Hand-over after the visit to the die-casting cell builder.

They build extraction cells for aluminium foundries and sell them through dealers. They want a six-axis industrial robot arm of their own, on its stand and with a gripper, to take castings out of the die. Volume is 1,000 a year. Drives and controls stay in their existing cabinet.

**Work**
- 235 kg at the tool flange, 2.55 m reach from the base axis to the wrist centre.
- Base swing of at least 150° each way, at 80°/s or more.
- Gripper for castings up to 25 kg at about 300 °C. Its fingers reach at least 700 mm past the flange.
- It must not drop a casting if the air fails. Supply is 6 bar.

**Place**
- Three shifts, 50 °C air, die spray, daily wash-down: IP67.
- 400 V, 2.7 kW average draw.
- The die fixes the robot's mounting face at 500 mm above the floor.
- Some dealers have stands already: eight M24 on an 800 mm circle, in pairs 15° apart about the diagonals. Ours must interchange with them.
- Floor plate no larger than 1.05 m square.
- Tool flange to ISO 9409-1-160-11-M12.
- Complete with stand and gripper, no more than 1,800 kg, for the dealers' 2 t cranes.

**Service**
- Dealers change worn hoses on site without opening a gearbox.
- With the drives off, a fitter must be able to free each joint separately, in case someone is trapped.

**Money and shop**
- Works cost aim: 32,000 euros with stand and gripper, without cabinet.
- We are a machine shop with a partner iron foundry. We cut and harden our own gears but can't grind tooth flanks. Final assembly is two fitters and one crane.

# The design

**What hangs on the shoulder**

I start with the arm stretched forward, because that sizes everything behind it. The shoulder sits 320 ahead of the base axis and 780 above the mounting face. A lower arm of 1,075 and a forearm of 1,142.5, set 200 above the elbow, put the wrist centre at 320 + 1,071 + 1,160 = 2,551 mm when the lower arm leans forward to its limit of 85°. The flange is 200 further out.

For masses I assume 140 kg for the lower arm, 250 for the forearm with its drives and 120 for the wrist. With the lower arm 85° forward and the forearm level, the payload asks 235 × 9.81 × 2.41 = 5.6 kN·m of axis 2, the wrist 2.4, the forearm 3.2 and the lower arm 0.7. With rail and cables I take 12.4 kN·m. At 40° it is 9.8.

A 30 N·m servo through a 242.73:1 cycloidal reducer gives 30 × 242.73 × 0.85 = 6.2 kN·m, half of what is needed. A 60 N·m motor would hold it, but would overload the reducer, rated 7, and burn current all day against the 2.7 kW average. A counterweight half a metre behind the axis would have to weigh 7,070 / (9.81 × 0.5) = 1,440 kg, which the crane limit rules out. A gas spring is compact, but from 20 to 50 °C its force rises by a tenth, and it leaks.

So I use steel springs. Three nested coils, 66 N/mm together, sit in a can that rocks behind the base axis. A rod pulls a pin in the lower arm, 230 from axis 2. The pull is 15 kN with the arm upright and 31.5 kN at 85°, where the lever is 225: 7.1 kN·m. At 40° it gives 3.75, which leaves the motor 6.05 of its 6.18 kN·m. That is the tightest point of the axis. The springs must be hot-coiled, peened and preset, or they will settle and eat that margin. At 85° they see about 850 MPa at the inside of the coils, so their fatigue life must be worked out.

The lower arm runs down one side only, so the elbow motor has room beside it, and the balancer pulls between two ears in the arm's own plane. A two-sided fork would need a second bearing line. The arm is hollow ductile iron with 13 mm walls. The same section in aluminium would bend more than twice as far.

**Six drives, three motor sizes**

Axes 1 to 3 share one 30 N·m motor, axes 4 and 5 share a 19 N·m one, and axis 6 has 7 N·m.

Axis 1 needs a hole for cables, so its motor stands beside a hollow reducer and drives the centre gear by 18:112, 221.6:1 in all. At 4,100 rpm that allows 111°/s; I rate it at 100. Stretched, the arm has about 3,200 kg·m². The reducer's 7.84 kN·m peak then reaches full speed in 0.7 s. The reducer's own two bearings carry the robot.

Axis 2 bolts to the lower arm with twenty M16 on a 288 circle. By friction they hold 20 × 130 kN × 0.12 × 0.144 = 45 kN·m, against 15.5 of peak drive torque.

Axis 3 carries 3.1 kN·m of payload, 1.2 of wrist, 0.5 of forearm and a little of rail and cables, about 4.88 in all. Its reducer is rated 4.9. The next size up would add mass at the elbow, which axis 2 can't spare, so the missing reserve at rest stays open until the forearm is weighed.

Bought reducers on axes 4 and 5 would be the quick answer, but they add to the bought cost, and one without a bore fills the middle, where cables must pass. We hob gears ourselves, so both axes get spur stages in 16MnCr5. Axis 4 has 13:126 and 12:90, 72.7:1 and 1,320 N·m, round a tube shaft on two taper roller bearings. Axis 5 has a bought bevel pair 15:60, then 15:74 and 12:53, 87.2:1 and 1,550 N·m. With the load's centre on the flange, either needs 235 × 9.81 × 0.2 = 460 N·m. We can't grind flanks, so idlers are graded by tooth thickness to suit each housing. Driving axis 5 from behind the elbow would need a shaft inside the cable bore, so its motor lies in the wrist.

Axis 6 gives 745 N·m, enough to turn a full load 0.32 m off its axis. Where that offset adds reach, axis 3 sets a lower limit.

**Stand and floor**

With the arm upright, 15.5 kN·m of peak torque acts on mass about 1 m above axis 2. That is 15.5 kN sideways, so 28 kN·m at the mounting face and 35 at the floor. A box column of 6 mm plate, 780 square, sees 7 MPa, or 10 at a corner when the load acts along a diagonal. The foot plate is 940 square, with anchor rows 864 apart: 35 / (0.864 × 3) = 13.5 kN an anchor, or 19 at a corner along the diagonal, before weight helps. The top plate carries the 800 mm bolt circle, and two sleeves locate the base.

**Iron, plate and water**

At 1,000 a year patterns and cores pay, so the structural pieces are sand-cast ductile iron with 3 mm left on machined faces. Three covers are gravity die-cast aluminium. The two that hold bearings lie metal on metal with a cord in a groove, because a gasket would let the bearings move; the third has a sheet gasket. Brackets, lids and pedestal are laser-cut.

Gearboxes run in oil behind lip seals and O-rings. The connector box and the cable room in the frame are splash guards that let water run out, and the box's sockets are sealed. The main harness rises through a 100 mm bore in axis 1, passes the shoulder in an arch 765 long, loops at the elbow and reaches the arm housing. A separate wrist harness is plugged in there and runs through the forearm. What twists with axes 4 and 5 is loose cores and single screened pairs.

Air hoses run outside, on a rail, from a coupling where the wearing length begins. PTFE suits the heat. The price is tight bends near the ends of axes 4 and 6.

Each motor has a spring brake. Six buttons under a guard each free one, fed with 24 V through a key switch in the cabinet. A switch that springs back would take a second person to hold it, and a feed that the stop chain cuts would leave the buttons dead just when someone may be trapped. The wiring as drawn has both faults. So each robot needs a kit for the cabinet, not in the model yet: a key switch that stays on, and a 24 V supply with a 7 Ah battery that the stop chain doesn't cut. Half charged, the battery holds the largest brake open for 3.5 / 0.7 = 5 hours. A second contact of the switch keeps the stop chain open, so that the drives can't start while the buttons are live.

**Gripper**

A 20 mm aluminium plate reaches forward from the flange and carries steel fingers, since aluminium ones would soften at 300 °C. Direct cylinders at the jaws would sit in that heat. One 80 mm cylinder further back closes both fingers through toggle links instead. It pushes 3.0 kN. At half stroke that puts 212 N·m on each finger: 1.1 kN at the outer pads, 2.4 kN at the inner ones. A check valve locks the air in.

**Building it with two fitters**

The frame gets reducer 1 and the base from below, then goes onto the pedestal. Motor 1, reducer 2, the lower arm and motor 2 follow. The balancer is closed in a press, and upper arm and wrist are built at the bench; each is lifted on whole. Rail and gripper come next, then the main harness from the base upward, then covers, oil, leak test and calibration. The axis 1 stop pin comes out sideways with the robot assembled.

**Against the brief**

- 235 kg: to be tested. On the estimated masses it holds at rest, with the load's centre on the flange. But axis 3 has no reserve and axis 2 has 2%, which springs 4% too weak would use up. So may 50 °C air, since motors are usually rated at 40. Parts, balancer pull and motor torque at 50 °C must be checked before release; if they fall short, the forearm must be lightened and the springs stiffened. A load further out must be lighter.
- Reach: met, 2,551 mm with axis 2 at its limit.
- Swing: met, 170° each way at 100°/s.
- Castings of 25 kg: not met yet. At friction 0.2 the outer pads hold 440 N at half stroke, which covers the weight of 245 N and 0.8 g of acceleration. At the start of the stroke they hold only 206 N, less than the weight, so the pads must be cut to meet each casting late. Even then nothing is left over for die spray on the pads or a hard stop, and a hot casting could drop. Before release the flat pads must be changed to hook behind an edge of the casting as well, and that hold tried with an emergency stop at full speed. Which edge each casting offers, and how a hook gets behind it in the die and lets go again, has still to be worked out on the castings themselves. The model has the flat pads.
- Fingers: met, about 815 mm past the flange.
- Air failure: to be tested on the check valve; if it leaks, the cylinder needs a spring.
- IP67, 50 °C and three-shift duty: to be tested. The drains must be kept open.
- 400 V: met, all six motors are wound for it. Average of 2.7 kW: to be tested.
- Mounting height, bolt pattern and tool flange: met, with 500 mm, eight M24 on 800 mm in pairs 15° apart, and eleven M12 on 160 mm. Tool screws may enter 12 mm at most.
- Floor plate: met, 940 mm.
- Mass: met, 1,580 kg estimated.
- Hoses: met. From the coupling on they lie outside; before it they are sleeved into the main harness, which passes through no oil. Cells that work near the ends of axes 4 and 6 need their own hose dress, which has still to be designed.
- Freeing joints: not met until the kit is designed in, then to be tested on each button, with the mains off and after a stop. With it, one fitter can work key and buttons alone, and the battery lasts for hours. But with its brake open, axis 2 or 3 can let the arm drop on whoever is trapped, or the springs can lift it if the forearm is folded back, so the arm must first be propped or slung from a crane, and tied down. The kit means some rewiring in the existing cabinet. That must be done before a robot goes to work, since without it a stop or a power cut could leave someone trapped.
- Cost: not costed. Own gears on axes 4 and 5, three motor sizes and laser-cut flat pieces serve it. Quotes and shop times must be summed against the 32,000 euros.
- 1,000 a year with two fitters: not shown. At some 1,700 hours each, they have 3.4 man-hours a robot. Assembly must be timed, and fitters added if it takes longer.

Some cast rings and bosses about 40 thick are fed through thinner walls, so first castings must be cut up or X-rayed there.

design.py (build123d, millimetres) builds the pieces and their assembly, and ends with product, the parts list, where each made piece names the folder of its shop programs. Its other words: bodies: what moves as one, the first standing still; joins: how the copies of a body hold; joints: a tree, each at 0 in the pose drawn; stops: copies that meet at the end of a range; loops: pins that close a linkage; couples: gears, screws, belts and cables; springs: their two ends; order: each copy with the way it comes from, and how far; show: about six seconds of the product at work; stands: false if it is held, hung or bolted down; mounted: what a wall, door or bench holds; yearly: how many are made in a year; spec: the ratings, loads, sizes and flows of such a product; drives: what moves each axis; tools: tool points with their payload; harnesses: wires and cables with their ends, holds and runs, cut to length; tolerances: datums, sizes and fits that matter, by piece. Part 1 of 6:

FILE: design.py
"""Six-axis foundry robot, 235 kg at 2.55 m, on its pedestal, with hose rail and extraction gripper."""
import math
from collections import defaultdict, namedtuple
from functools import cache

from build123d import *


# ---------------------------------------------------------------- axes and pose
PEDESTAL_H = 500
SHOULDER = (320, 780)  # axis 2: ahead of axis 1, above the mounting face
LOWER_ARM = 1075
ELBOW_OFFSET = 200
FOREARM = 1142.5
WRIST_TO_FLANGE = 200
POSE = {1: 7, 2: -53, 3: 57, 4: 0, 5: -94, 6: 0}  # degrees from the calibration marks
TRAVEL = {1: (-170, 170), 2: (-65, 85), 3: (-180, 70), 4: (-300, 300), 5: (-120, 120), 6: (-360, 360)}

BASE = Pos(0, 0, PEDESTAL_H)
FRAME = BASE * Rot(0, 0, POSE[1])
LOWER = FRAME * Pos(SHOULDER[0], 0, SHOULDER[1]) * Rot(0, POSE[2], 0)
HOUSING = LOWER * Pos(0, 0, LOWER_ARM) * Rot(0, POSE[3], 0) * Pos(0, 0, ELBOW_OFFSET)
TUBE = HOUSING * Rot(POSE[4], 0, 0)
WRIST = TUBE * Pos(FOREARM, 0, 0)
TILT = WRIST * Rot(0, POSE[5], 0)
FLANGE = TILT * Pos(WRIST_TO_FLANGE, 0, 0) * Rot(POSE[6], 0, 0)

STOCK = 3  # left on cast faces that are machined
GASKET = 1  # NBR sheet, squeezed by a tenth under the screws of covers that carry nothing
CORD, CORD_GROOVE = 2, (2.5, 1.6)  # seals the covers that carry bearings, which lie metal on metal; its groove's width and depth
SHIM = 0.5  # chosen on assembly, to preload taper bearings and set the bevel pair and the fingers' end play
PRESS = 0.04  # interference of a press fit, on the shaft
STUB_PRESS = 0.03  # of a pinion's stub: it goes in with 24 kN at most, and holds three times its motor's peak torque
SHRINK = 0.002  # interference of a wheel that is shrunk on, in diameters
BOND = 0.1  # play of a seat that retaining compound fills and seals, off the shaft
SLIP, DIAMOND_PLAY = 0.06, 0.04  # play of a pilot and of a diamond pin, off the shaft
O = (0, 0)
PITCH = {3: 0.5, 4: 0.7, 5: 0.8, 6: 1, 8: 1.25, 10: 1.5, 12: 1.75, 13.157: 1.337, 16: 2, 20.955: 1.814, 24: 3}
TAP_DRILL = {4: 3.3, 5: 4.2, 6: 5, 8: 6.8, 10: 8.5, 12: 10.2, 13.157: 11.8, 16: 14, 20.955: 19, 24: 21}
CLEAR = {4: 4.5, 5: 5.5, 6: 6.6, 8: 9, 10: 11, 12: 13.5, 16: 17.5, 24: 25}
G_HALF, G_QUARTER = 20.955, 13.157  # oil ports, ISO 228 G1/2 and G1/4


# ---------------------------------------------------------------- sketches and features
# A place is a pair across an axis (X: y, z; Y: x, z; Z: x, y) and a level along it.
def spot(axis, at, level):
    u, v = at
    return Vector({"X": (level, u, v), "Y": (u, level, v), "Z": (u, v, level)}[axis[-1]])


def sign(way):
    return -1 if way[0] == "-" else 1


def toward(way):
    return spot(way, O, sign(way))


def seat(way, at=O, level=0, turn=0):
    """Places a piece with its z along way and its x turned from the first cross axis."""
    return Plane(spot(way, at, level), spot(way, polar(1, turn), 0), toward(way)).location


def across(axis, level):
    return {"X": Plane.YZ.offset(level), "Y": Plane.XZ.offset(-level), "Z": Plane.XY.offset(level)}[axis[-1]]


def polar(radius, angle, centre=O):
    return (centre[0] + radius * math.cos(math.radians(angle)), centre[1] + radius * math.sin(math.radians(angle)))


def bolt_circle(diameter, count, start=0, centre=O):
    return [polar(diameter / 2, start + 360 * k / count, centre) for k in range(count)]


def rounded(corners):
    """Outline through corners (u, v) or (u, v, radius)."""
    points, arcs = [Vector(c[0], c[1]) for c in corners], []
    for k, corner in enumerate(corners):
        p, r = points[k], corner[2] if len(corner) > 2 else 0
        a, b = (points[k - 1] - p).normalized(), (points[(k + 1) % len(points)] - p).normalized()
        half = math.radians(a.get_angle(b)) / 2
        arcs.append((p + a * (r / math.tan(half)), p + (a + b).normalized() * (r / math.sin(half) - r), p + b * (r / math.tan(half))) if r else (p,))
    return through(arcs)


def both_halves(half):
    return rounded(half + [(u, -v, *radius) for u, v, *radius in reversed(half)])


def belt(discs, grow=0):
    """Outline drawn taut round discs (u, v, radius), listed anticlockwise."""
    def normal(a, b):
        return math.degrees(math.atan2(b[1] - a[1], b[0] - a[0]) - math.acos((a[2] - b[2]) / math.dist(a[:2], b[:2])))
    arcs = []
    for k, disc in enumerate(discs):
        start = normal(discs[k - 1], disc)
        wrap = (normal(disc, discs[(k + 1) % len(discs)]) - start) % 360
        arcs.append(tuple(Vector(polar(disc[2] + grow, start + wrap * f, disc)) for f in (0, 0.5, 1)))
    return through(arcs)


def through(arcs):
    edges = []
    for arc, following in zip(arcs, arcs[1:] + arcs[:1]):
        if len(arc) == 3:
            edges.append(Edge.make_three_point_arc(*arc))
        if (following[0] - arc[-1]).length > 1e-6:
            edges.append(Edge.make_line(arc[-1], following[0]))
    return Face(Wire(edges))


def oblong(u0, u1, v0, v1, r=0):
    return rounded([(u0, v0, r), (u1, v0, r), (u1, v1, r), (u0, v1, r)])


def square(side, r=0):
    return oblong(-side / 2, side / 2, -side / 2, side / 2, r)


def sector(centre, inner, outer, start, end, r):
    return rounded([(*polar(radius, angle, centre), r) for radius, angle in ((inner, start), (outer, start), (outer, end), (inner, end))])


def round_the_rim(discs, inset, count, start=0.0):
    rim = belt(discs, -inset).outer_wire()
    return [(round(p.X, 1), round(p.Y, 1)) for p in (rim.position_at((k + start) / count) for k in range(count))]


def prism(axis, outline, start, end, edges=(0, 0), draft=0):
    """The outline extruded from one level to another, its two rims rounded by edges."""
    plane = across(axis, start)
    with BuildPart() as part:
        with BuildSketch(plane):
            add(outline)
        extrude(amount=spot(axis, O, end - start).dot(plane.z_dir), taper=draft)
        for radius, rim in zip(edges, (0, -1)):
            if radius:
                fillet(part.faces().sort_by(Axis((0, 0, 0), spot(axis, O, end - start)))[rim].edges(), radius)
    return part.part


def spun(axis, profile, at=O):
    """The profile (radius, level, corner radius) revolved about the axis through at."""
    with BuildPart() as part:
        with BuildSketch(Plane.XZ):
            add(rounded(profile))
        revolve(axis=Axis.Z)
    return part.part.moved(seat("+" + axis[-1], at))


def boss(axis, at, d, start, end, edge=0, draft=0):
    tip = d / 2 - abs(end - start) * math.tan(math.radians(draft))
    return spun(axis, [(0, start), (d / 2, start), (tip, end, edge), (0, end)], at)


def lofted(axis, sections):
    with BuildPart() as part:
        for level, outline in sections:
            with BuildSketch(across(axis, level)):
                add(outline)
        loft()
    return part.part


def blend(part, radius):
    """Fillets the seam that the last feature left."""
    fillet(part.edges(Select.NEW), radius)


# Machined features. way: the side that the tool comes from.
Flat = namedtuple("Flat", "name way level outline")
Bore = namedtuple("Bore", "name way at d top floor core lead", defaults=[0, 0])  # core: what is open before; lead: chamfer of a fit
Journal = namedtuple("Journal", "name way at d top floor outer lead", defaults=[1])
Holes = namedtuple("Holes", "name way spots d top depth thread tapped spot_d spot_h reamed", defaults=[0, 0, 0, 0, False])

Groove = namedtuple("Groove", "name way line d top floor")  # along a closed line
Notch = namedtuple("Notch", "name way ends floor")  # a straight 90 degree vee
NOTCH_DEPTH, NOTCH_FLANK = 1.5, 5


class Undercut(Bore):
    """A recess behind a narrower bore."""


def faced(name, way, at, d, level, core=0):
    return Bore(name, way, at, d, level + sign(way) * (STOCK + 1), level, core)


def tapped(name, way, spots, thread, top, length, through=False, spot_d=0, spot_h=0):
    """length: of the thread, or of the wall that it goes through."""
    length += 2.5 * PITCH[thread] * through
    return Holes(name, way, spots, TAP_DRILL[thread], top, math.ceil(length + 2 * PITCH[thread]), thread, length, spot_d, spot_h)


def drilled(name, way, spots, d, top, depth, spot_d=0, spot_h=0, reamed=False):
    return Holes(name, way, spots, d, top, depth, 0, 0, spot_d, spot_h, reamed)


def oil_ports(way, spots, top, wall):
    return tapped("oil ports", way, spots, G_HALF, top, wall, True, 30, 6)


def ring_depth(size):
    """size: an O-ring's bore and cord; it is squeezed by a fifth."""
    return round(0.79 * size[1], 1)


def ring_width(size):
    return math.ceil(size[0] + 2.05 * size[1])


def ring_seat(way, at, level, size, core):
    return Bore("O-ring seat", way, at, ring_width(size), level, level - sign(way) * ring_depth(size), core)


def cord_line(discs, rim):
    return belt(discs, 3.8 - rim).outer_wire()


def cord_groove(way, line, level):
    return Groove("cord groove", way, line, CORD_GROOVE[0], level, level - sign(way) * CORD_GROOVE[1])


def zero_mark(axis, way, ends, level):
    """Each joint has one on both of its links; they stand in line at the axis's zero."""
    return Notch(f"axis {axis} zero mark", way, ends, level - sign(way) * NOTCH_DEPTH)


def cover_dowels(way, spots, level):
    return drilled("cover dowels", way, spots, 8, level, 12, reamed=True)


def seal_lead(shaft):
    """The 20 degree cone that leads a shaft into its lip seal, DIN 3760: its small radius and its length."""
    drop = next(drop for limit, drop in ((50, 1.75), (70, 2), (95, 2.25), (130, 2.75), (240, 3.5)) if shaft <= limit)
    return shaft / 2 - drop, round(drop / math.tan(math.radians(20)))


def removed_by(cut):
    s = sign(cut.way)
    if isinstance(cut, Groove):
        return [prism(cut.way, Face(cut.line.offset_2d(cut.d / 2), [cut.line.offset_2d(-cut.d / 2)]), cut.floor, cut.top)]
    if isinstance(cut, Notch):
        a, b = (spot(cut.way, at, cut.floor) for at in cut.ends)
        vee = Plane(a, toward(cut.way), b - a) * rounded([O, (NOTCH_FLANK, -NOTCH_FLANK), (NOTCH_FLANK, NOTCH_FLANK)])
        return [Solid.extrude(vee, b - a) + [Solid.revolve(Face(Wire.make_polygon([p, p + toward(cut.way) * NOTCH_FLANK, p + Vector(vee.vertices().sort_by_distance(a)[-1]) - a])), 360, Axis(p, toward(cut.way))) for p in (a, b)]]
    if isinstance(cut, Flat):
        return [prism(cut.way, cut.outline, cut.level, cut.level + s * (STOCK + 1))]
    r = cut.d / 2
    if isinstance(cut, Bore):
        mouth = [(r, cut.top - s * cut.lead)] * bool(cut.lead) + [(r + cut.lead, cut.top)]
        return [spun(cut.way, [(0, cut.floor), (r, cut.floor), *mouth, (0, cut.top)], cut.at)]
    if isinstance(cut, Journal):
        nose = [(r - cut.lead, cut.top)] + [(r, cut.top - s * cut.lead)] * bool(cut.lead)
        return [spun(cut.way, [(r, cut.floor), (cut.outer / 2, cut.floor), (cut.outer / 2, cut.top), *nose], cut.at)]
    steps = [(0, -cut.depth - 0.6 * r), (r, -cut.depth)]
    steps += [(r, -cut.tapped), (cut.thread / 2, -cut.tapped), (cut.thread / 2, 0)] if cut.thread else [(r, 0)]
    steps += [(cut.spot_d / 2, 0), (cut.spot_d / 2, cut.spot_h), (0, cut.spot_h)] if cut.spot_d else [(0, 0)]
    hole = spun("Z", steps)
    return [hole.moved(seat(cut.way, at, cut.top)) for at in cut.spots]


def machined(blank, cuts):
    with BuildPart() as part:
        add(blank)
        if cuts:
            add([solid for cut in cuts for solid in removed_by(cut)], mode=Mode.SUBTRACT)
    return part.part


def turned(profile, cuts=()):
    return machined(spun("Z", profile), cuts)


def sleeve(bore, outside, start, end, lead=0):
    """Profile of a ring, chamfered outside by lead."""
    r = outside / 2
    rim = [(r - lead, start), (r, start + lead), (r, end - lead), (r - lead, end)] if lead else [(r, start), (r, end)]
    return [(bore / 2, start), *rim, (bore / 2, end)]


def plate(outline, thickness, holes=(), windows=(), cuts=()):
    """A flat piece on z = 0. holes: (spots, diameter)."""
    with BuildPart() as part:
        with BuildSketch():
            add(outline)
            for window in windows:
                add(window, mode=Mode.SUBTRACT)
            for spots, d in holes:
                with Locations(*spots):
                    Circle(d / 2, mode=Mode.SUBTRACT)
        extrude(amount=thickness)
    return machined(part.part, cuts)


def folded(axis, line, thickness, start, end):
    """Sheet that lies left of the line, bent at its corners to an inside radius of one thickness."""
    points = [Vector(p) for p in line]
    runs = [(b - a).normalized() for a, b in zip(points, points[1:])]
    near, far = [], []
    for p, a, b in zip(points, runs[:1] + runs, runs + runs[-1:]):
        turn = a.cross(b).Z
        q = p + Vector(-a.Y - b.Y, a.X + b.X) * (thickness / (1 + a.dot(b)))
        radii = (0, 0) if abs(turn) < 1e-6 else (thickness, 2 * thickness) if turn < 0 else (2 * thickness, thickness)
        near.append((p.X, p.Y, radii[0]))
        far.append((q.X, q.Y, radii[1]))
    return prism(axis, rounded(near + far[::-1]), start, end)


# ---------------------------------------------------------------- gearing
Gear = namedtuple("Gear", "module teeth shift")
PRESSURE = math.radians(20)
BACKLASH = 0.015  # off each gear; idlers are graded by tooth thickness to suit their housing's centres: 0.9 arc minutes at axis 4, 1.4 at axis 5
BEVEL_PLAY = 0.24  # the lapped pair is shimmed to 0.06; its flanks are drawn flat and thinner
PINION_1, CENTRE_GEAR = Gear(3, 18, 0.2), Gear(3, 112, -0.2)
PINION_4, WHEEL_4, IDLER_4, GEAR_4 = Gear(1.5, 13, 0.4), Gear(1.5, 126, -0.4), Gear(3, 12, 0.4), Gear(3, 90, -0.4)
BEVEL_PINION, BEVEL_WHEEL = Gear(2, 15, 0.4), Gear(2, 60, -0.4)
PINION_5, WHEEL_5, IDLER_5, GEAR_5 = Gear(2.5, 15, 0.3), Gear(2.5, 74, -0.3), Gear(4, 12, 0.4), Gear(4, 53, -0.4)
# Last stages, flank at rated and root at peak torque: 1200 and 590 MPa on axis 4, 1260 and 550 MPa on axis 5.
BEVEL_FACE = 18


def centres(a, b):
    return a.module * (a.teeth + b.teeth) / 2


def tip(gear):
    return gear.module * (gear.teeth / 2 + 1 + gear.shift)


def flank(gear, backlash=BACKLASH):
    """One side of the gap that lies on +x, as (radius, degrees): the root fillet, then the involute."""
    m, pitch_r = gear.module, gear.module * gear.teeth / 2
    nose, base_r = 0.2 * m, pitch_r * math.cos(PRESSURE)
    depth = (1.25 - gear.shift) * m - nose
    land = math.pi * m / 4 + backlash / 2 - 1.25 * m * math.tan(PRESSURE) - nose * math.tan(math.pi / 4 - PRESSURE / 2)
    root = []
    for a in map(math.radians, (90, 60, 40, 27, 20)):
        out, side = pitch_r - depth - nose * math.sin(a), depth / math.tan(a) + nose * math.cos(a)
        root.append((math.hypot(out, side), math.degrees((land - depth / math.tan(a)) / pitch_r + math.atan2(side, out))))
    gap = (math.pi * m / 4 + backlash / 2 - gear.shift * m * math.tan(PRESSURE)) / pitch_r - math.tan(PRESSURE) + PRESSURE
    radii = [root[-1][0] + (tip(gear) - root[-1][0]) * f for f in (0.15, 0.4, 0.7, 1)]
    return root + [(r, math.degrees(gap + math.tan(math.acos(base_r / r)) - math.acos(base_r / r))) for r in radii]


def toothed_outline(gear):
    side, step, edges = flank(gear), 360 / gear.teeth, []
    for k in range(gear.teeth):
        up = [Vector(polar(r, k * step + a)) for r, a in side]
        down = [Vector(polar(r, (k + 1) * step - a)) for r, a in reversed(side)]
        edges += [Edge.make_spline(up), Edge.make_line(up[-1], down[0]), Edge.make_spline(down), Edge.make_line(down[-1], polar(side[0][0], (k + 1) * step + side[0][1]))]
    return Wire(edges)


def hobbed(blank, gear, start, end):
    rim = tip(gear) - 2.25 * gear.module - 0.3
    with BuildPart() as part:
        add(blank)
        add(spun("Z", sleeve(2 * rim, 2 * tip(gear) + 2, start, end)), mode=Mode.SUBTRACT)
        extrude(across("Z", start) * Face(toothed_outline(gear), [Wire.make_circle(rim - 0.1)]), end - start, dir=(0, 0, 1))
    return part.part


def bevel(gear, mate, hub):
    """A straight bevel gear with its apex at the origin; hub: the rest of its profile, from the back round to the toe."""
    cone, m = math.atan2(gear.teeth, mate.teeth), gear.module
    reach = m * math.hypot(gear.teeth, mate.teeth) / 2
    toe, back_r = 1 - BEVEL_FACE / reach, m * gear.teeth / math.cos(cone) / 2
    spur = Gear(m, gear.teeth / math.cos(cone), gear.shift)
    half = [polar(r, 180 / spur.teeth - a, (-back_r, 0)) for r, a in flank(spur, BEVEL_PLAY)[4::1 if gear.teeth < mate.teeth else 4]]
    half = [((gear.shift - 1.6) * m, half[0][1]), *half]
    section = half + [(u, -v) for u, v in reversed(half)]
    along, out = Vector(math.sin(cone), 0, math.cos(cone)), Vector(math.cos(cone), 0, -math.sin(cone))
    heel = along * reach + out * ((gear.shift - 1.25) * m)
    small, large = ([(along * reach + out * u + Vector(0, v, 0)) * f for u, v in section] for f in (toe + 0.005, 0.995))
    facets = [small, large, *([small[k - 1], small[k], large[k], large[k - 1]] for k in range(len(section)))]
    tooth = Solid(Shell([Face(Wire.make_polygon(corners)) for corners in facets]))
    with BuildPart() as part:
        add(spun("Z", [(heel.X * toe, heel.Z * toe), (heel.X, heel.Z), *hub]))
        with PolarLocations(0, gear.teeth, 180 / gear.teeth):
            add(tooth)
    return part.part


# ---------------------------------------------------------------- bought servo motors
# z = 0 is the flange face, the body stands on +z.
# Motors come with their pinions fitted, except on axis 5. A split collar in the groove of the shaft's nose takes the force of press and puller, so that none reaches the bearings.
Motor = namedtuple("Motor", "side corner length pcd screw flute pilot stator shaft stub sockets")
Socket = namedtuple("Socket", "use plug way at mouth")
MAIN_MOTOR = Motor(176, 228, 300, 200, 12, 18, 95, 154, 36, 20, (Socket("motor", "M40 17", "+X", (0, 253), 102),))
WRIST_MOTOR = Motor(116, 148, 290, 130, 8, 10, 95, 102, 35, 22, (Socket("power", "M23 6", "+Z", (0, 20), 304), Socket("signal", "M23 17", "+Z", (0, -20), 304)))
TOOL_MOTOR = Motor(100, 134, 192, 115, 8, 9, 80, 90, 25, 14, (Socket("power", "Mini-Fit 2x2", "+X", (0, 62), 50), Socket("signal", "Micro-Fit 2x7", "+X", (0, 75), 50)))
SOCKET_MOUTHS = {"M40 17": 44, "M23 6": 26, "M23 17": 26, "Mini-Fit 2x2": (10, 10), "Micro-Fit 2x7": (22.4, 7.4)}
NOSE_GROOVE = (-22, -16, 1.5)  # from, to, deep
PULLER_THREAD = (8, 14)  # in the tip of each bought pinion: size, length
MOTOR_FLANGE, MOTOR_PILOT, MOTOR_NOSE, STUB = 16, 10, 30, 30
MOTOR_BEARING, BRAKE, RESOLVER = 14, 36, 16


def bulkhead(motor):
    return motor.length - 92


def make_motor_housing(motor):
    half, cap, holes = motor.side / 2, motor.length - 22, bolt_circle(motor.pcd, 4, 45)
    pilot, race, room = motor.pilot / 2, motor.shaft / 2 + 14, motor.stator / 2
    with BuildPart() as part:
        add(prism("Z", oblong(-half, half, -half, half), 0, motor.length - 3))
        add(spun("Z", [(0, 0), (motor.corner / 2, 0), (motor.corner / 2, cap - 1), (half - 1.5, cap - 1), (half - 1.5, cap), (half * 1.13, cap),
                       (half * 1.1, motor.length - 3, 4), (0, motor.length - 3)]), mode=Mode.INTERSECT)
        add([prism("Z", belt([(*at, motor.flute), (at[0] * 1.4, at[1] * 1.4, motor.flute * 2.2)]), MOTOR_FLANGE, motor.length) for at in holes], mode=Mode.SUBTRACT)
        add(boss("Z", O, half, motor.length - 4, motor.length, 2))
        add(spun("Z", [(0, 0), (pilot, 0), (pilot, -3), (pilot - 2.4, -3), (pilot - 2.4, -7), (pilot, -7), (pilot, 1 - MOTOR_PILOT), (pilot - 1, -MOTOR_PILOT), (0, -MOTOR_PILOT)]))
        for _, plug, way, at, mouth in motor.sockets:
            if mouth > half:
                r = SOCKET_MOUTHS[plug] / 2
                add(spun(way, [(0, mouth - 18), (r, mouth - 18), (r, mouth), (r - 2.5, mouth), (r - 2.5, mouth - 1), (0, mouth - 1)], at))
            else:
                u, v = (size / 2 for size in SOCKET_MOUTHS[plug])
                add(prism(way, oblong(at[0] - u, at[0] + u, at[1] - v, at[1] + v), mouth - 4, mouth), mode=Mode.SUBTRACT)
        add(spun("Z", [(0, -MOTOR_PILOT), (motor.shaft / 2 + 0.3, -MOTOR_PILOT), (motor.shaft / 2 + 0.3, 0), (race - 4, 0), (race - 4, 2), (race, 2), (race, 20), (room, 20),
                       (room, bulkhead(motor)), (race, bulkhead(motor)), (race, bulkhead(motor) + 16), (room, bulkhead(motor) + 16), (room, motor.length - 12), (0, motor.length - 12)]), mode=Mode.SUBTRACT)
        add([boss("Z", at, CLEAR[motor.screw], 0, MOTOR_FLANGE) for at in holes], mode=Mode.SUBTRACT)
    return part.part


def make_motor_stator(motor):
    r, bore, end = motor.stator / 2, motor.stator * 0.3, bulkhead(motor) - 3
    return turned([(bore + 3, 23, 4), (r - 4, 23, 4), (r - 4, 38), (r, 38), (r, end - 15), (r - 4, end - 15), (r - 4, end, 4), (bore + 3, end, 4), (bore + 3, end - 15), (bore, end - 15), (bore, 38), (bore + 3, 38)])


def make_motor_rotor(motor):
    r, magnets, end, floor = motor.shaft / 2, motor.stator * 0.3 - 0.8, bulkhead(motor) - 18, STUB + 2 - MOTOR_NOSE
    near, far, deep = NOSE_GROOVE
    return turned([(0, floor), (motor.stub / 2, floor), (motor.stub / 2, -MOTOR_NOSE), (r, -MOTOR_NOSE), (r, near), (r - deep, near), (r - deep, far), (r, far),
                   (r, 38), (magnets, 38), (magnets, end), (r, end), (r, motor.length - 20), (0, motor.length - 20)])


def make_motor_bearing(motor):
    return turned(sleeve(motor.shaft + SLIP, motor.shaft + 28, 0, MOTOR_BEARING, 0.6))


def make_motor_brake(motor):
    r, bore = motor.stator / 2 - 4, motor.shaft / 2 + 0.5
    return turned([(bore + 5, 0), (r, 0), (r, 5), (r - 8, 5), (r - 8, 9), (r, 9), (r, BRAKE), (bore + 2, BRAKE), (bore + 2, 9), (bore, 9), (bore, 5), (bore + 5, 5)])


def make_motor_resolver(motor):
    return turned(sleeve(motor.shaft + 1, motor.shaft + 30, 0, RESOLVER, 1))


# ---------------------------------------------------------------- bought cycloidal reducers
# z = 0 is the output face, the motor stands on +z. Each has its two main bearings.
Reducer = namedtuple("Reducer", "ratio output body flange front back spigot length pcd screws screw race bore plate out_screw out_spots groove")
EAR_ANGLE = 192  # on the lower arm, in line with the balancer when the arm is upright
CLUSTER = [polar(r, step * (k - (n - 1) / 2)) for r, n, step in ((108, 5, 11.5), (88, 4, 14), (68, 2, 18)) for k in range(n)]
CLUSTER_ANGLES = (30, 150, 270)
CLUSTERS = [polar(math.hypot(*p), turn + math.degrees(math.atan2(p[1], p[0]))) for turn in CLUSTER_ANGLES for p in CLUSTER]
REDUCERS = {
    1: Reducer(35.61, 300, 366, 444, 75, 100, 356, 120, 410, 24, 12, 310, 120, 34, 16, bolt_circle(250, 18), 112),
    2: Reducer(242.73, 320, 350, 398, 35, 75, 349, 150, 374, 32, 12, 310, 50, 34, 16, bolt_circle(288, 21, EAR_ANGLE)[1:], 88),
    3: Reducer(270.176, 256, 280, 325, 35, 75, 282, 125, 304, 24, 12, 250, 44, 30, 12, CLUSTERS, 86),
    6: Reducer(125.8, 160, 171, 200, 4, 29, 150, 62, 186, 18, 8, 136, 26, 20, 10, bolt_circle(126, 12, 15), None),
}
OUTPUT_RINGS = {1: (196.44, 3.53), 2: (228.19, 3.53), 3: (101.19, 3.53)}  # keep the oil from the output screws
PLANET = 10  # width of the input stage
CARRIER_PIN = (63, 0)  # clocks the tool flange on reducer 6


def mirrored(spots):
    return [(u, -v) for u, v in spots]


def main_bearing(unit):
    """Width and height of a main bearing's section."""
    return round((unit.length - unit.plate) * 0.22), round(unit.race * 0.06)


def crank_radius(unit):
    return round((unit.race / 2 - main_bearing(unit)[1] + unit.bore / 2) / 2)


def crank_d(unit):
    return round((unit.race - unit.bore) * 0.12)


def input_radius(unit):
    return unit.bore / 2 + 6 if unit.bore > 100 else unit.bore * 0.3


def make_reducer_case(axis):
    unit = REDUCERS[axis]
    r, out = unit.spigot / 2, unit.output / 2 + 0.3
    if unit.groove:
        at, deep, wide = unit.groove, 2.8, 4.8
        seal = [(r, unit.back), (r, at - wide / 2), (r - deep, at - wide / 2), (r - deep, at + wide / 2), (r, at + wide / 2)]
    else:
        seal = [(86.6, unit.back), (86.6, unit.back - 2.8), (82.2, unit.back - 2.8), (82.2, unit.back), (r, unit.back)]
    neck = [(out, 10), (unit.body / 2, 10), (unit.body / 2, unit.front)] if unit.front > 10 else [(out, unit.front)]
    with BuildPart() as part:
        add(spun("Z", [*neck, (unit.flange / 2, unit.front, 1), (unit.flange / 2, unit.back, 1), *seal, (r, unit.length - 1), (r - 1, unit.length),
                       (unit.race / 2, unit.length), (unit.race / 2, unit.plate + 1), (out, unit.plate + 1)]))
        add([boss("Z", at, CLEAR[unit.screw], unit.front, unit.back) for at in bolt_circle(unit.pcd, unit.screws)], mode=Mode.SUBTRACT)
        if axis == 1:  # scallops between the screws
            add([boss("Z", at, 34, unit.front, unit.back - 8) for at in bolt_circle(unit.flange + 12, unit.screws, 180 / unit.screws)], mode=Mode.SUBTRACT)
    return part.part


def make_reducer_carrier(axis):
    unit = REDUCERS[axis]
    (wide, high), bore, cranks = main_bearing(unit), unit.bore / 2, 2 * crank_radius(unit)
    r, out = unit.race / 2 - high, unit.output / 2
    face = [] if unit.groove else [(74.7, 0), (74.7, 1.55), (77.4, 1.55), (77.4, 0)]
    spots = mirrored(unit.out_spots) if axis in (2, 3) else unit.out_spots
    with BuildPart() as part:
        add(spun("Z", [(bore, 0), *face, (out - 1, 0), (out, 1), (out, unit.plate), (r + 4, unit.plate), (r + 4, unit.plate + 1), (r, unit.plate + 1), (r, unit.plate + 1 + wide), (bore, unit.plate + 1 + wide)]))
        add([boss("Z", at, crank_d(unit) * 1.3, unit.plate, unit.length - 1) for at in bolt_circle(cranks, 3, 90)])
        add(spun("Z", sleeve(unit.bore, 2 * r, unit.length - wide, unit.length)))
        add([boss("Z", at, crank_d(unit), unit.plate + 1, unit.length) for at in bolt_circle(cranks, 3, 30)], mode=Mode.SUBTRACT)
        add([boss("Z", at, unit.out_screw, 0, unit.plate - 2) for at in spots], mode=Mode.SUBTRACT)
        if axis == 6:
            add(boss("Z", CARRIER_PIN, 8, 0, 12), mode=Mode.SUBTRACT)
    return part.part


def make_reducer_bearing(axis):
    unit = REDUCERS[axis]
    wide, high = main_bearing(unit)
    return turned(sleeve(unit.race - 2 * high + 0.1, unit.race, 0, wide, 1))


def disc_width(unit):
    return (unit.length - unit.plate - 1 - 2 * main_bearing(unit)[0]) / 2


def make_reducer_disc(axis):
    unit = REDUCERS[axis]
    cranks = 2 * crank_radius(unit)
    return plate(Face(Wire.make_circle(unit.race / 2 - 0.5)), disc_width(unit) - 1,
                 [([O], unit.bore + 8), (bolt_circle(cranks, 3, 30), crank_d(unit) * 1.4), (bolt_circle(cranks, 3, 90), crank_d(unit) * 1.3 + 5)])


def make_reducer_crank(axis):
    unit = REDUCERS[axis]
    r, wide, planet = crank_d(unit) / 2, main_bearing(unit)[0], crank_radius(unit) - input_radius(unit) - 0.5
    return turned([(0, unit.plate + 1), (r, unit.plate + 1), (r, unit.plate + 1 + wide), (r * 1.4, unit.plate + 1 + wide), (r * 1.4, unit.length - wide), (r, unit.length - wide),
                   (r, unit.length + 2), (planet, unit.length + 2), (planet, unit.length + 2 + PLANET), (0, unit.length + 2 + PLANET)])


def stub_profile(motor):
    """What is pressed into the motor's shaft, which ends at z = 0."""
    r = (motor.stub + STUB_PRESS) / 2
    return [(0, -STUB), (r - 1, -STUB), (r, 1 - STUB), (r, 0)]


def make_input_gear(axis, motor, reach):
    """z = 0 is the end of the motor's shaft; reach: from there to the reducer's back."""
    r, (d, deep) = input_radius(REDUCERS[axis]), PULLER_THREAD
    return turned([*stub_profile(motor), (r, 0), (r, reach - 2), (r - 1, reach - 1), (d / 2, reach - 1), (d / 2, reach - 1 - deep), (0, reach - 1 - deep)])


CENTRE_GEAR_Z = (338, 358)


def make_centre_gear():
    unit, (low, high) = REDUCERS[1], CENTRE_GEAR_Z
    hub, foot = input_radius(unit), BASE_SEAT + unit.length
    journal, collar = unit.bore / 2 - 0.05, foot - main_bearing(unit)[0] - 0.1
    blank = turned([(56, collar - 3), (journal + 3, collar - 3), (journal + 3, collar), (journal, collar), (journal, foot + 0.1), (hub, foot + 0.1), (hub, low), (tip(CENTRE_GEAR), low),
                    (tip(CENTRE_GEAR), high), (150, high), (146, low + 10), (74, low + 10), (70, high), (56, high)])
    return hobbed(blank, CENTRE_GEAR, low, high)


# ---------------------------------------------------------------- standard parts
CAP_HEAD = {4: (7, 3), 5: (8.5, 4), 6: (10, 5), 8: (13, 6), 10: (16, 8), 12: (18, 10), 16: (24, 14)}  # ISO 4762: head, key
BUTTON_HEAD = {5: (9.5, 2.75, 3), 6: (10.5, 3.3, 4), 8: (14, 4.4, 5)}  # ISO 7380: head, height, key
Bearing = namedtuple("Bearing", "bore outside width cup")
B32005, B32918, B32928, B32932 = Bearing(25, 47, 15, 11.5), Bearing(90, 125, 23, 18), Bearing(140, 190, 32, 25), Bearing(160, 220, 38, 30)
B22209, HK1516 = Bearing(45, 85, 23, 23), Bearing(15, 21, 16, 16)


def hexagon(flats):
    return rounded(bolt_circle(flats / math.cos(math.pi / 6), 6))


def make_cap_screw(d, length):
    head, key = CAP_HEAD[d]
    with BuildPart() as part:
        add(spun("Z", [(0, -length), (d / 2 - 0.6, -length), (d / 2, 0.6 - length), (d / 2, 0), (head / 2, 0), (head / 2, 0.9 * d), (0.44 * head, d), (0, d)]))
        add(prism("Z", hexagon(key), 0.45 * d, d), mode=Mode.SUBTRACT)
    return part.part


def make_washer_screw(d, length, outside, thick):
    """The washer is put on before the thread is rolled, and can't drop off. It bears on z = 0."""
    with BuildPart() as part:
        add(make_cap_screw(d, length).moved(Pos(0, 0, thick)))
        add(boss("Z", O, outside, 0, thick))
    return part.part


def make_button_screw(d, length):
    head, high, key = BUTTON_HEAD[d]
    with BuildPart() as part:
        add(spun("Z", [(0, -length), (d / 2 - 0.6, -length), (d / 2, 0.6 - length), (d / 2, 0), (head / 2, 0), (head / 2, 0.15 * high), (0.45 * head, 0.4 * high), (0.24 * head, high), (0, high)]))
        add(prism("Z", hexagon(key), 0.4 * high, high), mode=Mode.SUBTRACT)
    return part.part


def make_bolt_m24(length):
    with BuildPart() as part:
        add(prism("Z", hexagon(36), 0, 15))
        add(spun("Z", [(0, 0), (17.9, 0), (21, 2.3), (21, 12.7), (17.9, 15), (0, 15)]), mode=Mode.INTERSECT)
        add(spun("Z", [(0, -length), (11.4, -length), (12, 0.6 - length), (12, 0), (0, 0)]))
    return part.part


def make_nut(d, flats, high):
    return plate(hexagon(flats), high, [([O], d)])


def make_ring(bore, outside, width):
    return turned(sleeve(bore, outside, 0, width))


def make_rod(d, start, end):
    return turned(sleeve(0, d, start, end, 0.5))


def make_diamond_pin(d, length, shank):
    """Beyond its pressed shank it slides into the other piece on two narrow lands, across x."""
    with BuildPart() as part:
        add([make_rod(d, 0, shank), make_rod(d - DIAMOND_PLAY, shank, length)])
        add(prism("Z", Face(square(2 * d).outer_wire(), [rounded([(0.35 * d, 0), (0, 0.7 * d), (-0.35 * d, 0), (0, -0.7 * d)]).outer_wire()]), shank, length), mode=Mode.SUBTRACT)
    return part.part


def make_spring_pin(d, length, wall):
    """ISO 8752, as it sits in its hole."""
    with BuildPart() as part:
        add(turned(sleeve(d - 2 * wall, d, 0, length, 0.5)))
        add(prism("Z", oblong(0, d, -wall / 3, wall / 3), -1, length + 1), mode=Mode.SUBTRACT)
    return part.part


def make_o_ring(bore, cord):
    with BuildPart() as part:
        Torus((bore + cord) / 2, cord / 2)
    return part.part


def raceway(bearing, z):
    return bearing.bore / 2 + (bearing.outside - bearing.bore) * (0.3 + 0.12 * z / bearing.cup)


def make_bearing_cup(bearing):
    """Taper roller bearing: the cup's back lies on z = 0, the cone's at z = width."""
    r = bearing.outside / 2
    return turned([(raceway(bearing, 0) + 0.04, 0), (r, 0, 0.6), (r, bearing.cup), (raceway(bearing, bearing.cup) + 0.04, bearing.cup)])


def make_bearing_cone(bearing):
    r, rib = bearing.bore / 2, (bearing.outside - bearing.bore) / 10
    return turned([(r, 0), (r + rib, 0), (r + rib, 1.5), (raceway(bearing, 1.5), 1.5), (raceway(bearing, bearing.cup), bearing.cup), (r + 2.2 * rib, bearing.cup + 1),
                   (r + 2.2 * rib, bearing.width), (r, bearing.width, 0.6)])


def make_pivot_bearing_outer():
    r, w = B22209.outside / 2, B22209.width
    return turned([(r - 6, 0), (r, 0, 1), (r, w, 1), (r - 6, w), (r - 3.5, w / 2, 38)])


def make_pivot_bearing_inner():
    r, race, w = B22209.bore / 2, B22209.outside / 2 - 0.05, B22209.width
    return turned([(r, 0, 1), (r + 5, 0), (r + 5, 2.3), (race - 5.5, 2.3), (race - 3.5, w / 2, 38), (race - 5.5, w - 2.3), (r + 5, w - 2.3), (r + 5, w), (r, w, 1)])


def make_shaft_seal(shaft, outside, width):
    """DIN 3760: the air side lies on z = 0. Lip and rubber jacket are drawn as fitted."""
    r, h = shaft / 2, (outside - shaft) / 2
    section = [(0.93, 0), (1, 0.1), (1, 0.9), (0.93, 1), (0.72, 1), (0.72, 0.28), (0.36, 0.28), (0.3, 0.42), (0.42, 0.66), (0.36, 0.95), (0.25, 0.95), (0, 0.72), (0.24, 0.28), (0.26, 0)]
    return turned([(r + a * h, b * width) for a, b in section])


OIL_PLUGS = {G_HALF: ("G1/2", 12, 26, 4, 10), G_QUARTER: ("G1/4", 10, 18, 3, 6)}  # name, thread length, head, its height, key
CLINCH_NUTS = {6: (8.75, 11, 4.1)}  # hole in the sheet, body, its height
SPACER_D, SPACER_HOLE = 8, 7.7  # steel sleeves that carry the screws' force past the rubber; their holes in it


def make_oil_plug(d):
    _, length, head, high, key = OIL_PLUGS[d]
    with BuildPart() as part:
        add(spun("Z", [(0, -length), (d / 2 - 1, -length), (d / 2, 1 - length), (d / 2, 0), (head / 2, 0), (head / 2, high, 1), (0, high)]))
        add(prism("Z", hexagon(key), -high, high), mode=Mode.SUBTRACT)
    return part.part


DRAIN_NIPPLE = (28, 16)  # from the elbow's axis and from its seat


def make_drain_elbow():
    with BuildPart() as part:
        add([boss("Z", O, G_HALF, 0, -12), prism("Z", hexagon(24), 0, 6), boss("Z", O, 20, 6, 27, 3), boss("X", (0, DRAIN_NIPPLE[1]), 16, 0, DRAIN_NIPPLE[0], 1)])
    return part.part


def make_clinch_nut(d):
    """The body stands on z = 0; its knurl and undercut are drawn as a tight shank"""
    hole, body, high = CLINCH_NUTS[d]
    return turned([(d / 2, -2.2), ((hole + PRESS) / 2, -2.2), ((hole + PRESS) / 2, 0), (body / 2, 0), (body / 2, high), (d / 2, high)])


KEY_W, KEY_H, KEY_L, KEY_SUNK = 8, 7, 16, 4  # DIN 6885 A


def key_outline():
    return belt([(0, (KEY_W - KEY_L) / 2, KEY_W / 2), (0, (KEY_L - KEY_W) / 2, KEY_W / 2)])


def make_key():
    return machined(prism("X", key_outline(), 0, KEY_H), ())


Clamp = namedtuple("Clamp", "bore post stud", defaults=[13, False])
TRUNK_CLAMP, ARM_CLAMP, HOSE_CLAMP, COUPLING_CLAMP = Clamp(29), Clamp(26), Clamp(19), Clamp(22)
WINDOW_POST_CLAMP, MOUTH_POST_CLAMP, TUBE_CLAMP, WRIST_CLAMP = Clamp(26, 63), Clamp(26, 28), Clamp(16, 53), Clamp(19, 53)
ELBOW_STUD_CLAMP, CHEEK_STUD_CLAMP, GRIP_STUD_CLAMP = Clamp(26, 13, True), Clamp(11, 13, True), Clamp(12, 13, True)
Gland = namedtuple("Gland", "bore hole length")
POCKET_GLAND, ARM_GLAND, TILT_GLAND = Gland(21, 50, 20), Gland(16, 50, 20), Gland(11, 42, 16)


def make_gland(size):
    """Split rubber seal that its own screws swell in the hole, round a potted length of the harness. Its pressure plate stands on z = 0."""
    r, bore = size.hole / 2, size.bore / 2
    return turned([(bore + 3, -size.length), (r - 1, -size.length), (r, 1 - size.length), (r, 0), (r + 3, 0), (r + 3, 3), (bore + 3, 3), (bore, -2), (bore, 5 - size.length)])


def clamp_height(size):
    return size.bore / 2 + size.post + 3


def make_pipe_clamp(size):
    """Rubber-lined two-screw clamp: its M8 boss stands on z = 0, the cable runs along x."""
    r, middle = size.bore / 2, clamp_height(size)
    with BuildPart() as part:
        add(boss("X", (0, middle), size.bore + 10, -10, 10))
        add(prism("Z", oblong(-8, 8, -r - 15, r + 15, 4), middle - 3, middle + 3))
        add([boss("Z", (0, s * (r + 10)), 8, middle - 6, middle + 7, 1) for s in (-1, 1)])
        add(prism("Z", hexagon(14), 0, size.post))
        add(spun("X", [(0, -10), (r + 2, -10), (r, -7), (r, 7), (r + 2, 10), (0, 10)], (0, middle)), mode=Mode.SUBTRACT)
        if size.stud:
            add(boss("Z", O, 8, 0, -10))
        else:
            add(boss("Z", O, 8, 0, size.post), mode=Mode.SUBTRACT)
    return part.part


# ---------------------------------------------------------------- pedestal
PEDESTAL_W, PEDESTAL_PLATE, PEDESTAL_WALL, COLUMN_W = 804, 30, 6, 780
PEDESTAL_TOP = PEDESTAL_PLATE - 2  # at the four foot seats, which are milled level after welding
FOOT_PLATE_W, FOOT_PLATE_T = 940, 20
FLOOR_BOLTS = [polar(400, 45 + 90 * k + side * 7.5) for k in range(4) for side in (-1, 1)]
GUIDED_BOLTS = [FLOOR_BOLTS[0], FLOOR_BOLTS[4]]
GUIDE_D, GUIDE_SUNK, GUIDE_L = 45, 8, 24
PEDESTAL_TOP_CUTS = [*(Flat("foot seat", "+Z", PEDESTAL_TOP, oblong(-125, 125, -81, 81, 42).moved(Pos(sx * 325, sy * 281))) for sx in (-1, 1) for sy in (-1, 1)),
                     *(Bore("guide sleeve seat", "+Z", at, GUIDE_D, PEDESTAL_TOP, PEDESTAL_TOP - GUIDE_SUNK, 0, 0.5) for at in GUIDED_BOLTS),
                     tapped("robot bolts", "+Z", FLOOR_BOLTS, 24, PEDESTAL_TOP, PEDESTAL_TOP, True)]
GUIDE_SLEEVE = sleeve(26, GUIDE_D - SLIP, 0, GUIDE_L, 1)


def pedestal_top_blank():
    return plate(square(PEDESTAL_W, 6), PEDESTAL_PLATE, [([O], 480)])


def make_pedestal_top():
    return machined(pedestal_top_blank(), PEDESTAL_TOP_CUTS)


def make_pedestal_foot():
    anchors = [(x, y) for x in (-432, 0, 432) for y in (-432, 0, 432) if x or y]
    return plate(square(FOOT_PLATE_W, 30), FOOT_PLATE_T, [(anchors, 26)], [square(COLUMN_W - 100, 40)])


def make_pedestal_wall():
    return plate(oblong(-COLUMN_W / 2, COLUMN_W / 2 - PEDESTAL_WALL, FOOT_PLATE_T, PEDESTAL_H - PEDESTAL_TOP), PEDESTAL_WALL)


def make_guide_sleeve():
    return turned(GUIDE_SLEEVE)


# ---------------------------------------------------------------- base
BASE_R, BASE_WALL, BASE_LIFT, BASE_SEAT, BASE_NECK, BASE_DECK = 350, 20, 15, 200, 252, 174
FOOT_TOP, FOOT_X, FOOT_Y, GUSSET = 43, 380, 358, (185, 205)
FOOT_HOLES = [(314, 312), (352, 310), (360, 280)]
BASE_REAR, TUNNEL_W, TUNNEL_TOP = -392, 196, 200
STOP_R = 277  # the stop pin's circle
MARK_POST = 294  # just under the frame's skirt
CABLE_TUBE_D, BASE_DRAIN = 110, polar(80, 225)
WATER_DRAIN_D, NECK_DRAIN = 10, polar(165, 90)  # lets wash water out of the neck, from under the main seal of reducer 1
WALL_SCREWS = [(s * 176, z) for s in (-1, 1) for z in (50, 165)]
LID_SCREWS_FRONT = [(-372, s * 150) for s in (-1, 1)]


@cache
def base_casting():
    inside = BASE_R - BASE_WALL
    with BuildPart() as part:
        add(spun("Z", [(0, BASE_LIFT), (BASE_R, BASE_LIFT), (BASE_R - 4, 170, 16), (204, 198, 14), (200, BASE_NECK, 4), (0, BASE_NECK)]))
        add(prism("Z", oblong(BASE_REAR, -215, -TUNNEL_W + 4, TUNNEL_W - 4, 6), BASE_LIFT, TUNNEL_TOP + STOCK, (0, 4)))
        corners = [(sx, sy) for sx in (-1, 1) for sy in (-1, 1)]
        foot = [(GUSSET[0] + 8, GUSSET[0] + 8, 0), (FOOT_X, GUSSET[0] + 8, 8), (FOOT_X, FOOT_Y, 42), (GUSSET[0] + 8, FOOT_Y, 8)]
        add([prism("Z", rounded([(sx * x, sy * y, r) for x, y, r in foot]), BASE_LIFT, FOOT_TOP + 2, (0, 6)) for sx, sy in corners])
        add([prism(axis, rounded([(a * 250, BASE_LIFT + 3, 8), (a * toe, BASE_LIFT + 3, 8), (a * toe, 56, 20), (a * 324, 186, 16), (a * 250, 186, 8)]), b * GUSSET[0], b * GUSSET[1], (6, 6))
             for axis, toe in (("X", FOOT_Y - 2), ("Y", FOOT_X - 2)) for a, b in corners])
        add([prism("Z", belt([(*a, 34), (*b, 34)]), BASE_LIFT + 1, -STOCK) for a, b in zip(FLOOR_BOLTS[::2], FLOOR_BOLTS[1::2])])
        rib = prism("Y", rounded([(226, 160, 5), (341, 160, 5), (339, 188, 8), (226, 199, 5)]), -11, 11, (4, 4))
        add([rib.rotate(Axis.Z, angle) for angle in (*(q + k * 12 for q in (-90, 0, 90) for k in range(-2, 3)), -45, 45, -135, 135)])
        add(prism("Z", oblong(-STOP_R - 46, -STOP_R + 40, -27, 27, 10), 190, 264, (0, 6), 2))  # stop block
        add(prism("Z", oblong(-254, -226, -14, 14, 6), 186, MARK_POST, draft=1))
        add(spun("Z", [(0, -5), (inside, -5), (inside - 3, 150, 14), (200, 174), (170, BASE_DECK - STOCK), (CABLE_TUBE_D / 2 - STOCK, BASE_DECK - STOCK),
                       (CABLE_TUBE_D / 2 - STOCK, BASE_SEAT + 4), (186, BASE_SEAT + 4, 3), (188, BASE_NECK + 1), (0, BASE_NECK + 1)]), mode=Mode.SUBTRACT)
        add(prism("X", oblong(-158, 158, -30, 142, 20), BASE_REAR - 10, -250), mode=Mode.SUBTRACT)  # cable tunnel
        add(prism("Z", oblong(BASE_REAR + 36, -235, -158, 158, 20), 100, 182, (0, 12)), mode=Mode.SUBTRACT)
    return part.part


BASE_CUTS = [
    *(Flat("foot", "-Z", 0, belt([(*a, 38), (*b, 38)])) for a, b in zip(FLOOR_BOLTS[::2], FLOOR_BOLTS[1::2])),
    *(Bore("floor bolt hole", "-Z", at, 30, 0, FOOT_TOP + 3) for at in FLOOR_BOLTS),
    *(Bore("guide sleeve seat", "-Z", at, GUIDE_D, 0, GUIDE_L - GUIDE_SUNK + 0.2, 30, 1) for at in GUIDED_BOLTS),
    faced("screw seat", "-Z", O, 290, BASE_DECK, CABLE_TUBE_D - 2 * STOCK),
    tapped("oil drain", "-Z", [BASE_DRAIN], G_HALF, BASE_DECK, BASE_SEAT + 4 - BASE_DECK, True),
    Bore("reducer seat", "+Z", O, REDUCERS[1].output + SLIP, BASE_SEAT + 4, BASE_SEAT, CABLE_TUBE_D - 2 * STOCK, 1),
    ring_seat("+Z", O, BASE_SEAT, OUTPUT_RINGS[1], CABLE_TUBE_D - 2 * STOCK),
    Bore("cable tube seat", "+Z", O, CABLE_TUBE_D, BASE_SEAT - ring_depth(OUTPUT_RINGS[1]), BASE_DECK + 4, CABLE_TUBE_D - 2 * STOCK, 1),
    *(faced("washer seat", "+Z", at, 50, FOOT_TOP, 30) for at in FLOOR_BOLTS),
    drilled("reducer screws", "+Z", REDUCERS[1].out_spots, CLEAR[16], BASE_SEAT, 28),
    drilled("water drain", "+Z", [NECK_DRAIN], WATER_DRAIN_D, BASE_SEAT + 4, 35),
    tapped("transport holes", "+Z", [(sx * x, sy * y) for sx in (-1, 1) for sy in (-1, 1) for x, y in FOOT_HOLES], 12, FOOT_TOP + 2, 18),
    zero_mark(1, "+Z", [(-256, 0), (-224, 0)], MARK_POST),
    Flat("cover seat", "+Z", TUNNEL_TOP, oblong(BASE_REAR - 14, BASE_REAR + 38, -TUNNEL_W - 10, TUNNEL_W + 10, 10)),
    tapped("cover screws", "+Z", LID_SCREWS_FRONT, 6, TUNNEL_TOP, 16),
    tapped("wall screws", "-X", WALL_SCREWS, 6, BASE_REAR, 16),
]


def make_base():
    return machined(base_casting(), BASE_CUTS)


ROOF = 408  # of the frame, round the cable tube
_r, _long = seal_lead(CABLE_TUBE_D)
CABLE_TUBE = [*sleeve(100, CABLE_TUBE_D - BOND, BASE_DECK + 4, BASE_SEAT, 1.5)[:-2], (CABLE_TUBE_D / 2, BASE_SEAT), (CABLE_TUBE_D / 2, ROOF - _long), (_r, ROOF), (50, ROOF)]


def make_cable_tube():
    return turned(CABLE_TUBE)


# ---------------------------------------------------------------- connector housing
SHEET, BOX_W, BOX_REAR = 3, 290, -575
BOX_MIDDLE = (BASE_LIFT + TUNNEL_TOP) / 2
BOX_H = TUNNEL_TOP - BASE_LIFT
WALL_LINE = [(BASE_REAR, 160), (BASE_REAR, BOX_W - 40), (BASE_REAR - 40, BOX_W), (BOX_REAR - SHEET, BOX_W), (BOX_REAR - SHEET, BOX_W - 34)]
PLATE_SCREWS = [(s * (BOX_W - 22), z) for s in (-1, 1) for z in (50, 165)]
PLATE_LINE = [(BOX_REAR + 34, TUNNEL_TOP), (BOX_REAR, TUNNEL_TOP), (BOX_REAR, BASE_LIFT), (-270, BASE_LIFT)]
LID_SCREWS_REAR = [(BOX_REAR + 22, s * 250) for s in (-1, 1)]
POWER_INLET, SIGNAL_INLET, AIR_INLETS, OIL_OUTLET = (-162, 125), (-108, 62), [(-150, 62), (-183, 62)], (-226, 62)
INLET_SHELL = 37
BLANKS, BLANK_SIZE = [(0, BOX_MIDDLE), (168, BOX_MIDDLE)], 156  # for the customer's connectors
BLANK_SCREWS = [(sx * 68, sy * 68) for sx in (-1, 1) for sy in (-1, 1)]
INLET_COLLAR, INLET_HOLES = (120, 43), [(sx * 69, sy * 16) for sx in (-1, 1) for sy in (-1, 1)]  # takes a hood of size 24 B
SOCKET_THREAD, SOCKET_NOSE, SOCKET_SHELL = 25, 26, 16  # M23 panel sockets
INLET_SCREWS = [(POWER_INLET[0] + u, POWER_INLET[1] + v) for u, v in INLET_HOLES]
EARTH_SCREW = (-500, -215)
BASE_CLAMP = (-290, 0)

PLATE_NUTS = [(6, "+X", PLATE_SCREWS + [(y + u, z + v) for y, z in BLANKS for u, v in BLANK_SCREWS], BOX_REAR + SHEET),
              (6, "-Z", LID_SCREWS_REAR, TUNNEL_TOP - SHEET), (6, "-Z", [EARTH_SCREW], BASE_LIFT)]  # thread, side, places, face


def inlet_outline(grow=0):
    u, v = (size / 2 + grow for size in INLET_COLLAR)
    return oblong(-u, u, -v, v, 5)


def make_connector_wall():
    with BuildPart() as part:
        add(folded("Z", WALL_LINE, SHEET, -BOX_H / 2, BOX_H / 2))
        for spots, x in ((WALL_SCREWS, BASE_REAR), (PLATE_SCREWS, BOX_REAR)):
            add([boss("X", (y, z - BOX_MIDDLE), 7, x + 1, x - SHEET - 1) for y, z in spots if y > 0], mode=Mode.SUBTRACT)
    return part.part


def make_connection_plate():
    w = BOX_W - 10
    half = [(BOX_REAR - 1, w), (BASE_REAR - 42, w), (BASE_REAR - 6, w - 36), (BASE_REAR - 6, 40), (-260, 40)]
    holes = [(SIGNAL_INLET, SOCKET_THREAD + 0.4), (OIL_OUTLET, 20.4), *((at, 16.4) for at in AIR_INLETS), *((at, CLEAR[4]) for at in INLET_SCREWS)]
    with BuildPart() as part:
        add(folded("Y", PLATE_LINE, SHEET, -BOX_W, BOX_W))
        add(prism("Z", rounded(half + mirrored(half)[::-1]), 0, TUNNEL_TOP + 1), mode=Mode.INTERSECT)
        add(prism("X", inlet_outline(0.5).moved(Pos(*POWER_INLET)), BOX_REAR - 1, BOX_REAR + SHEET + 1), mode=Mode.SUBTRACT)
        add([boss("X", at, d, BOX_REAR - 1, BOX_REAR + SHEET + 1) for at, d in holes], mode=Mode.SUBTRACT)
        add([prism("X", square(110, 8).moved(Pos(*at)), BOX_REAR - 1, BOX_REAR + SHEET + 1) for at in BLANKS], mode=Mode.SUBTRACT)
        add(boss("Z", BASE_CLAMP, CLEAR[8], 0, 30), mode=Mode.SUBTRACT)
        add([boss(way, at, CLINCH_NUTS[d][0], face, face - sign(way) * SHEET) for d, way, spots, face in PLATE_NUTS for at in spots], mode=Mode.SUBTRACT)
    return part.part


def make_blanking_plate():
    return plate(square(BLANK_SIZE, 4), 2, [(BLANK_SCREWS, CLEAR[6])])


def make_base_cover():
    half = [(BOX_REAR - 10, BOX_W + 3, 4), (BASE_REAR - 39, BOX_W + 3, 6), (BASE_REAR + 2, BOX_W - 38, 6), (BASE_REAR + 2, 175, 2), (BASE_REAR + 32, 175, 6)]
    return plate(both_halves(half), SHEET, [(LID_SCREWS_FRONT + LID_SCREWS_REAR, 7)])


def make_power_inlet():
    """Mounted from the wires' side: the flange bears on z = 0, the hood plugs in from +z, and the crimps lie in a potted shell behind."""
    with BuildPart() as part:
        add(prism("Z", oblong(-75, 75, -27, 27, 5), 0, -7))
        add([boss("Z", at, 4, 0, -7) for at in INLET_HOLES], mode=Mode.SUBTRACT)
        add(prism("Z", inlet_outline(), 0, 32))
        add(prism("Z", inlet_outline(-4.5), 17, 32), mode=Mode.SUBTRACT)
        add(prism("Z", oblong(-53, 53, -17, 17, 3), 0, -INLET_SHELL, (0, 2)))
    return part.part


def make_panel_socket():
    """Mounted from the wires' side: the collar bears on z = 0, and the nut and the plug come from +z."""
    with BuildPart() as part:
        add(prism("Z", hexagon(30), 0, -5))
        add([boss("Z", O, 20, -5, -SOCKET_SHELL), boss("Z", O, SOCKET_THREAD, 0, 11), boss("Z", O, 23, 11, SOCKET_NOSE, 1)])
        add(boss("Z", O, 19, SOCKET_NOSE, SOCKET_NOSE - 1), mode=Mode.SUBTRACT)
    return part.part


def make_bulkhead_fitting(thread, flats, outer, bore):
    """The collar lies on z = 0, the thread points to -z."""
    with BuildPart() as part:
        add(prism("Z", hexagon(flats), 0, 5))
        add([boss("Z", O, thread, 0, -16), boss("Z", O, outer, 5, 22, 1)])
        add(boss("Z", O, bore, 22, 21 if bore > 10 else -16), mode=Mode.SUBTRACT)
    return part.part


# ---------------------------------------------------------------- frame
SKIRT = BASE_SEAT + REDUCERS[1].back
DISC_R, DISC_FACE, DISC_BACK = 255, -100, 30
ARM_FACE = -140  # output of reducer 2
REDUCER_2_SEAT = ARM_FACE + REDUCERS[2].back
DISC_BOSSES, DISC_BOSS_Y = [polar(r, 172, SHOULDER) for r in (196, 236)], 54
MOTOR_1_ANGLE, MOTOR_1_PAD, MOTOR_2_PAD = 135, 450, 148
MOTOR_1 = polar(centres(PINION_1, CENTRE_GEAR), MOTOR_1_ANGLE)
PIVOT, BALANCER_Y = (-380, 642), -194
LUG_IN, LUG_OUT, LUG_R, LUG_SHOULDER = 192, 250, 68, 204  # from the balancer's middle plane
LUG_CORE = 74
SHELF, SHELF_T = 398, 36
SHELF_CORNERS = [(-308, 50, 20), (-286, -240, 120), (-264, -330, 28), (-88, -330, 28), (-60, -230, 90), (20, -190, 10), (-60, -100), (-150, 50)]
SHELF_COVE = 20  # leads the balancer's pull from the shelf's underside into the skirt
SUMP_FLOOR, SUMP_LEDGE, SUMP_DRAIN = 338, 368, (231, -43)  # the bottom of the cable room, where wash water runs out
CRADLE_SCREWS = [(x, y) for x in (-225, -135) for y in (-250, -300)]
CRADLE_PINS = [(-180, y) for _, y in CRADLE_SCREWS[:2]]
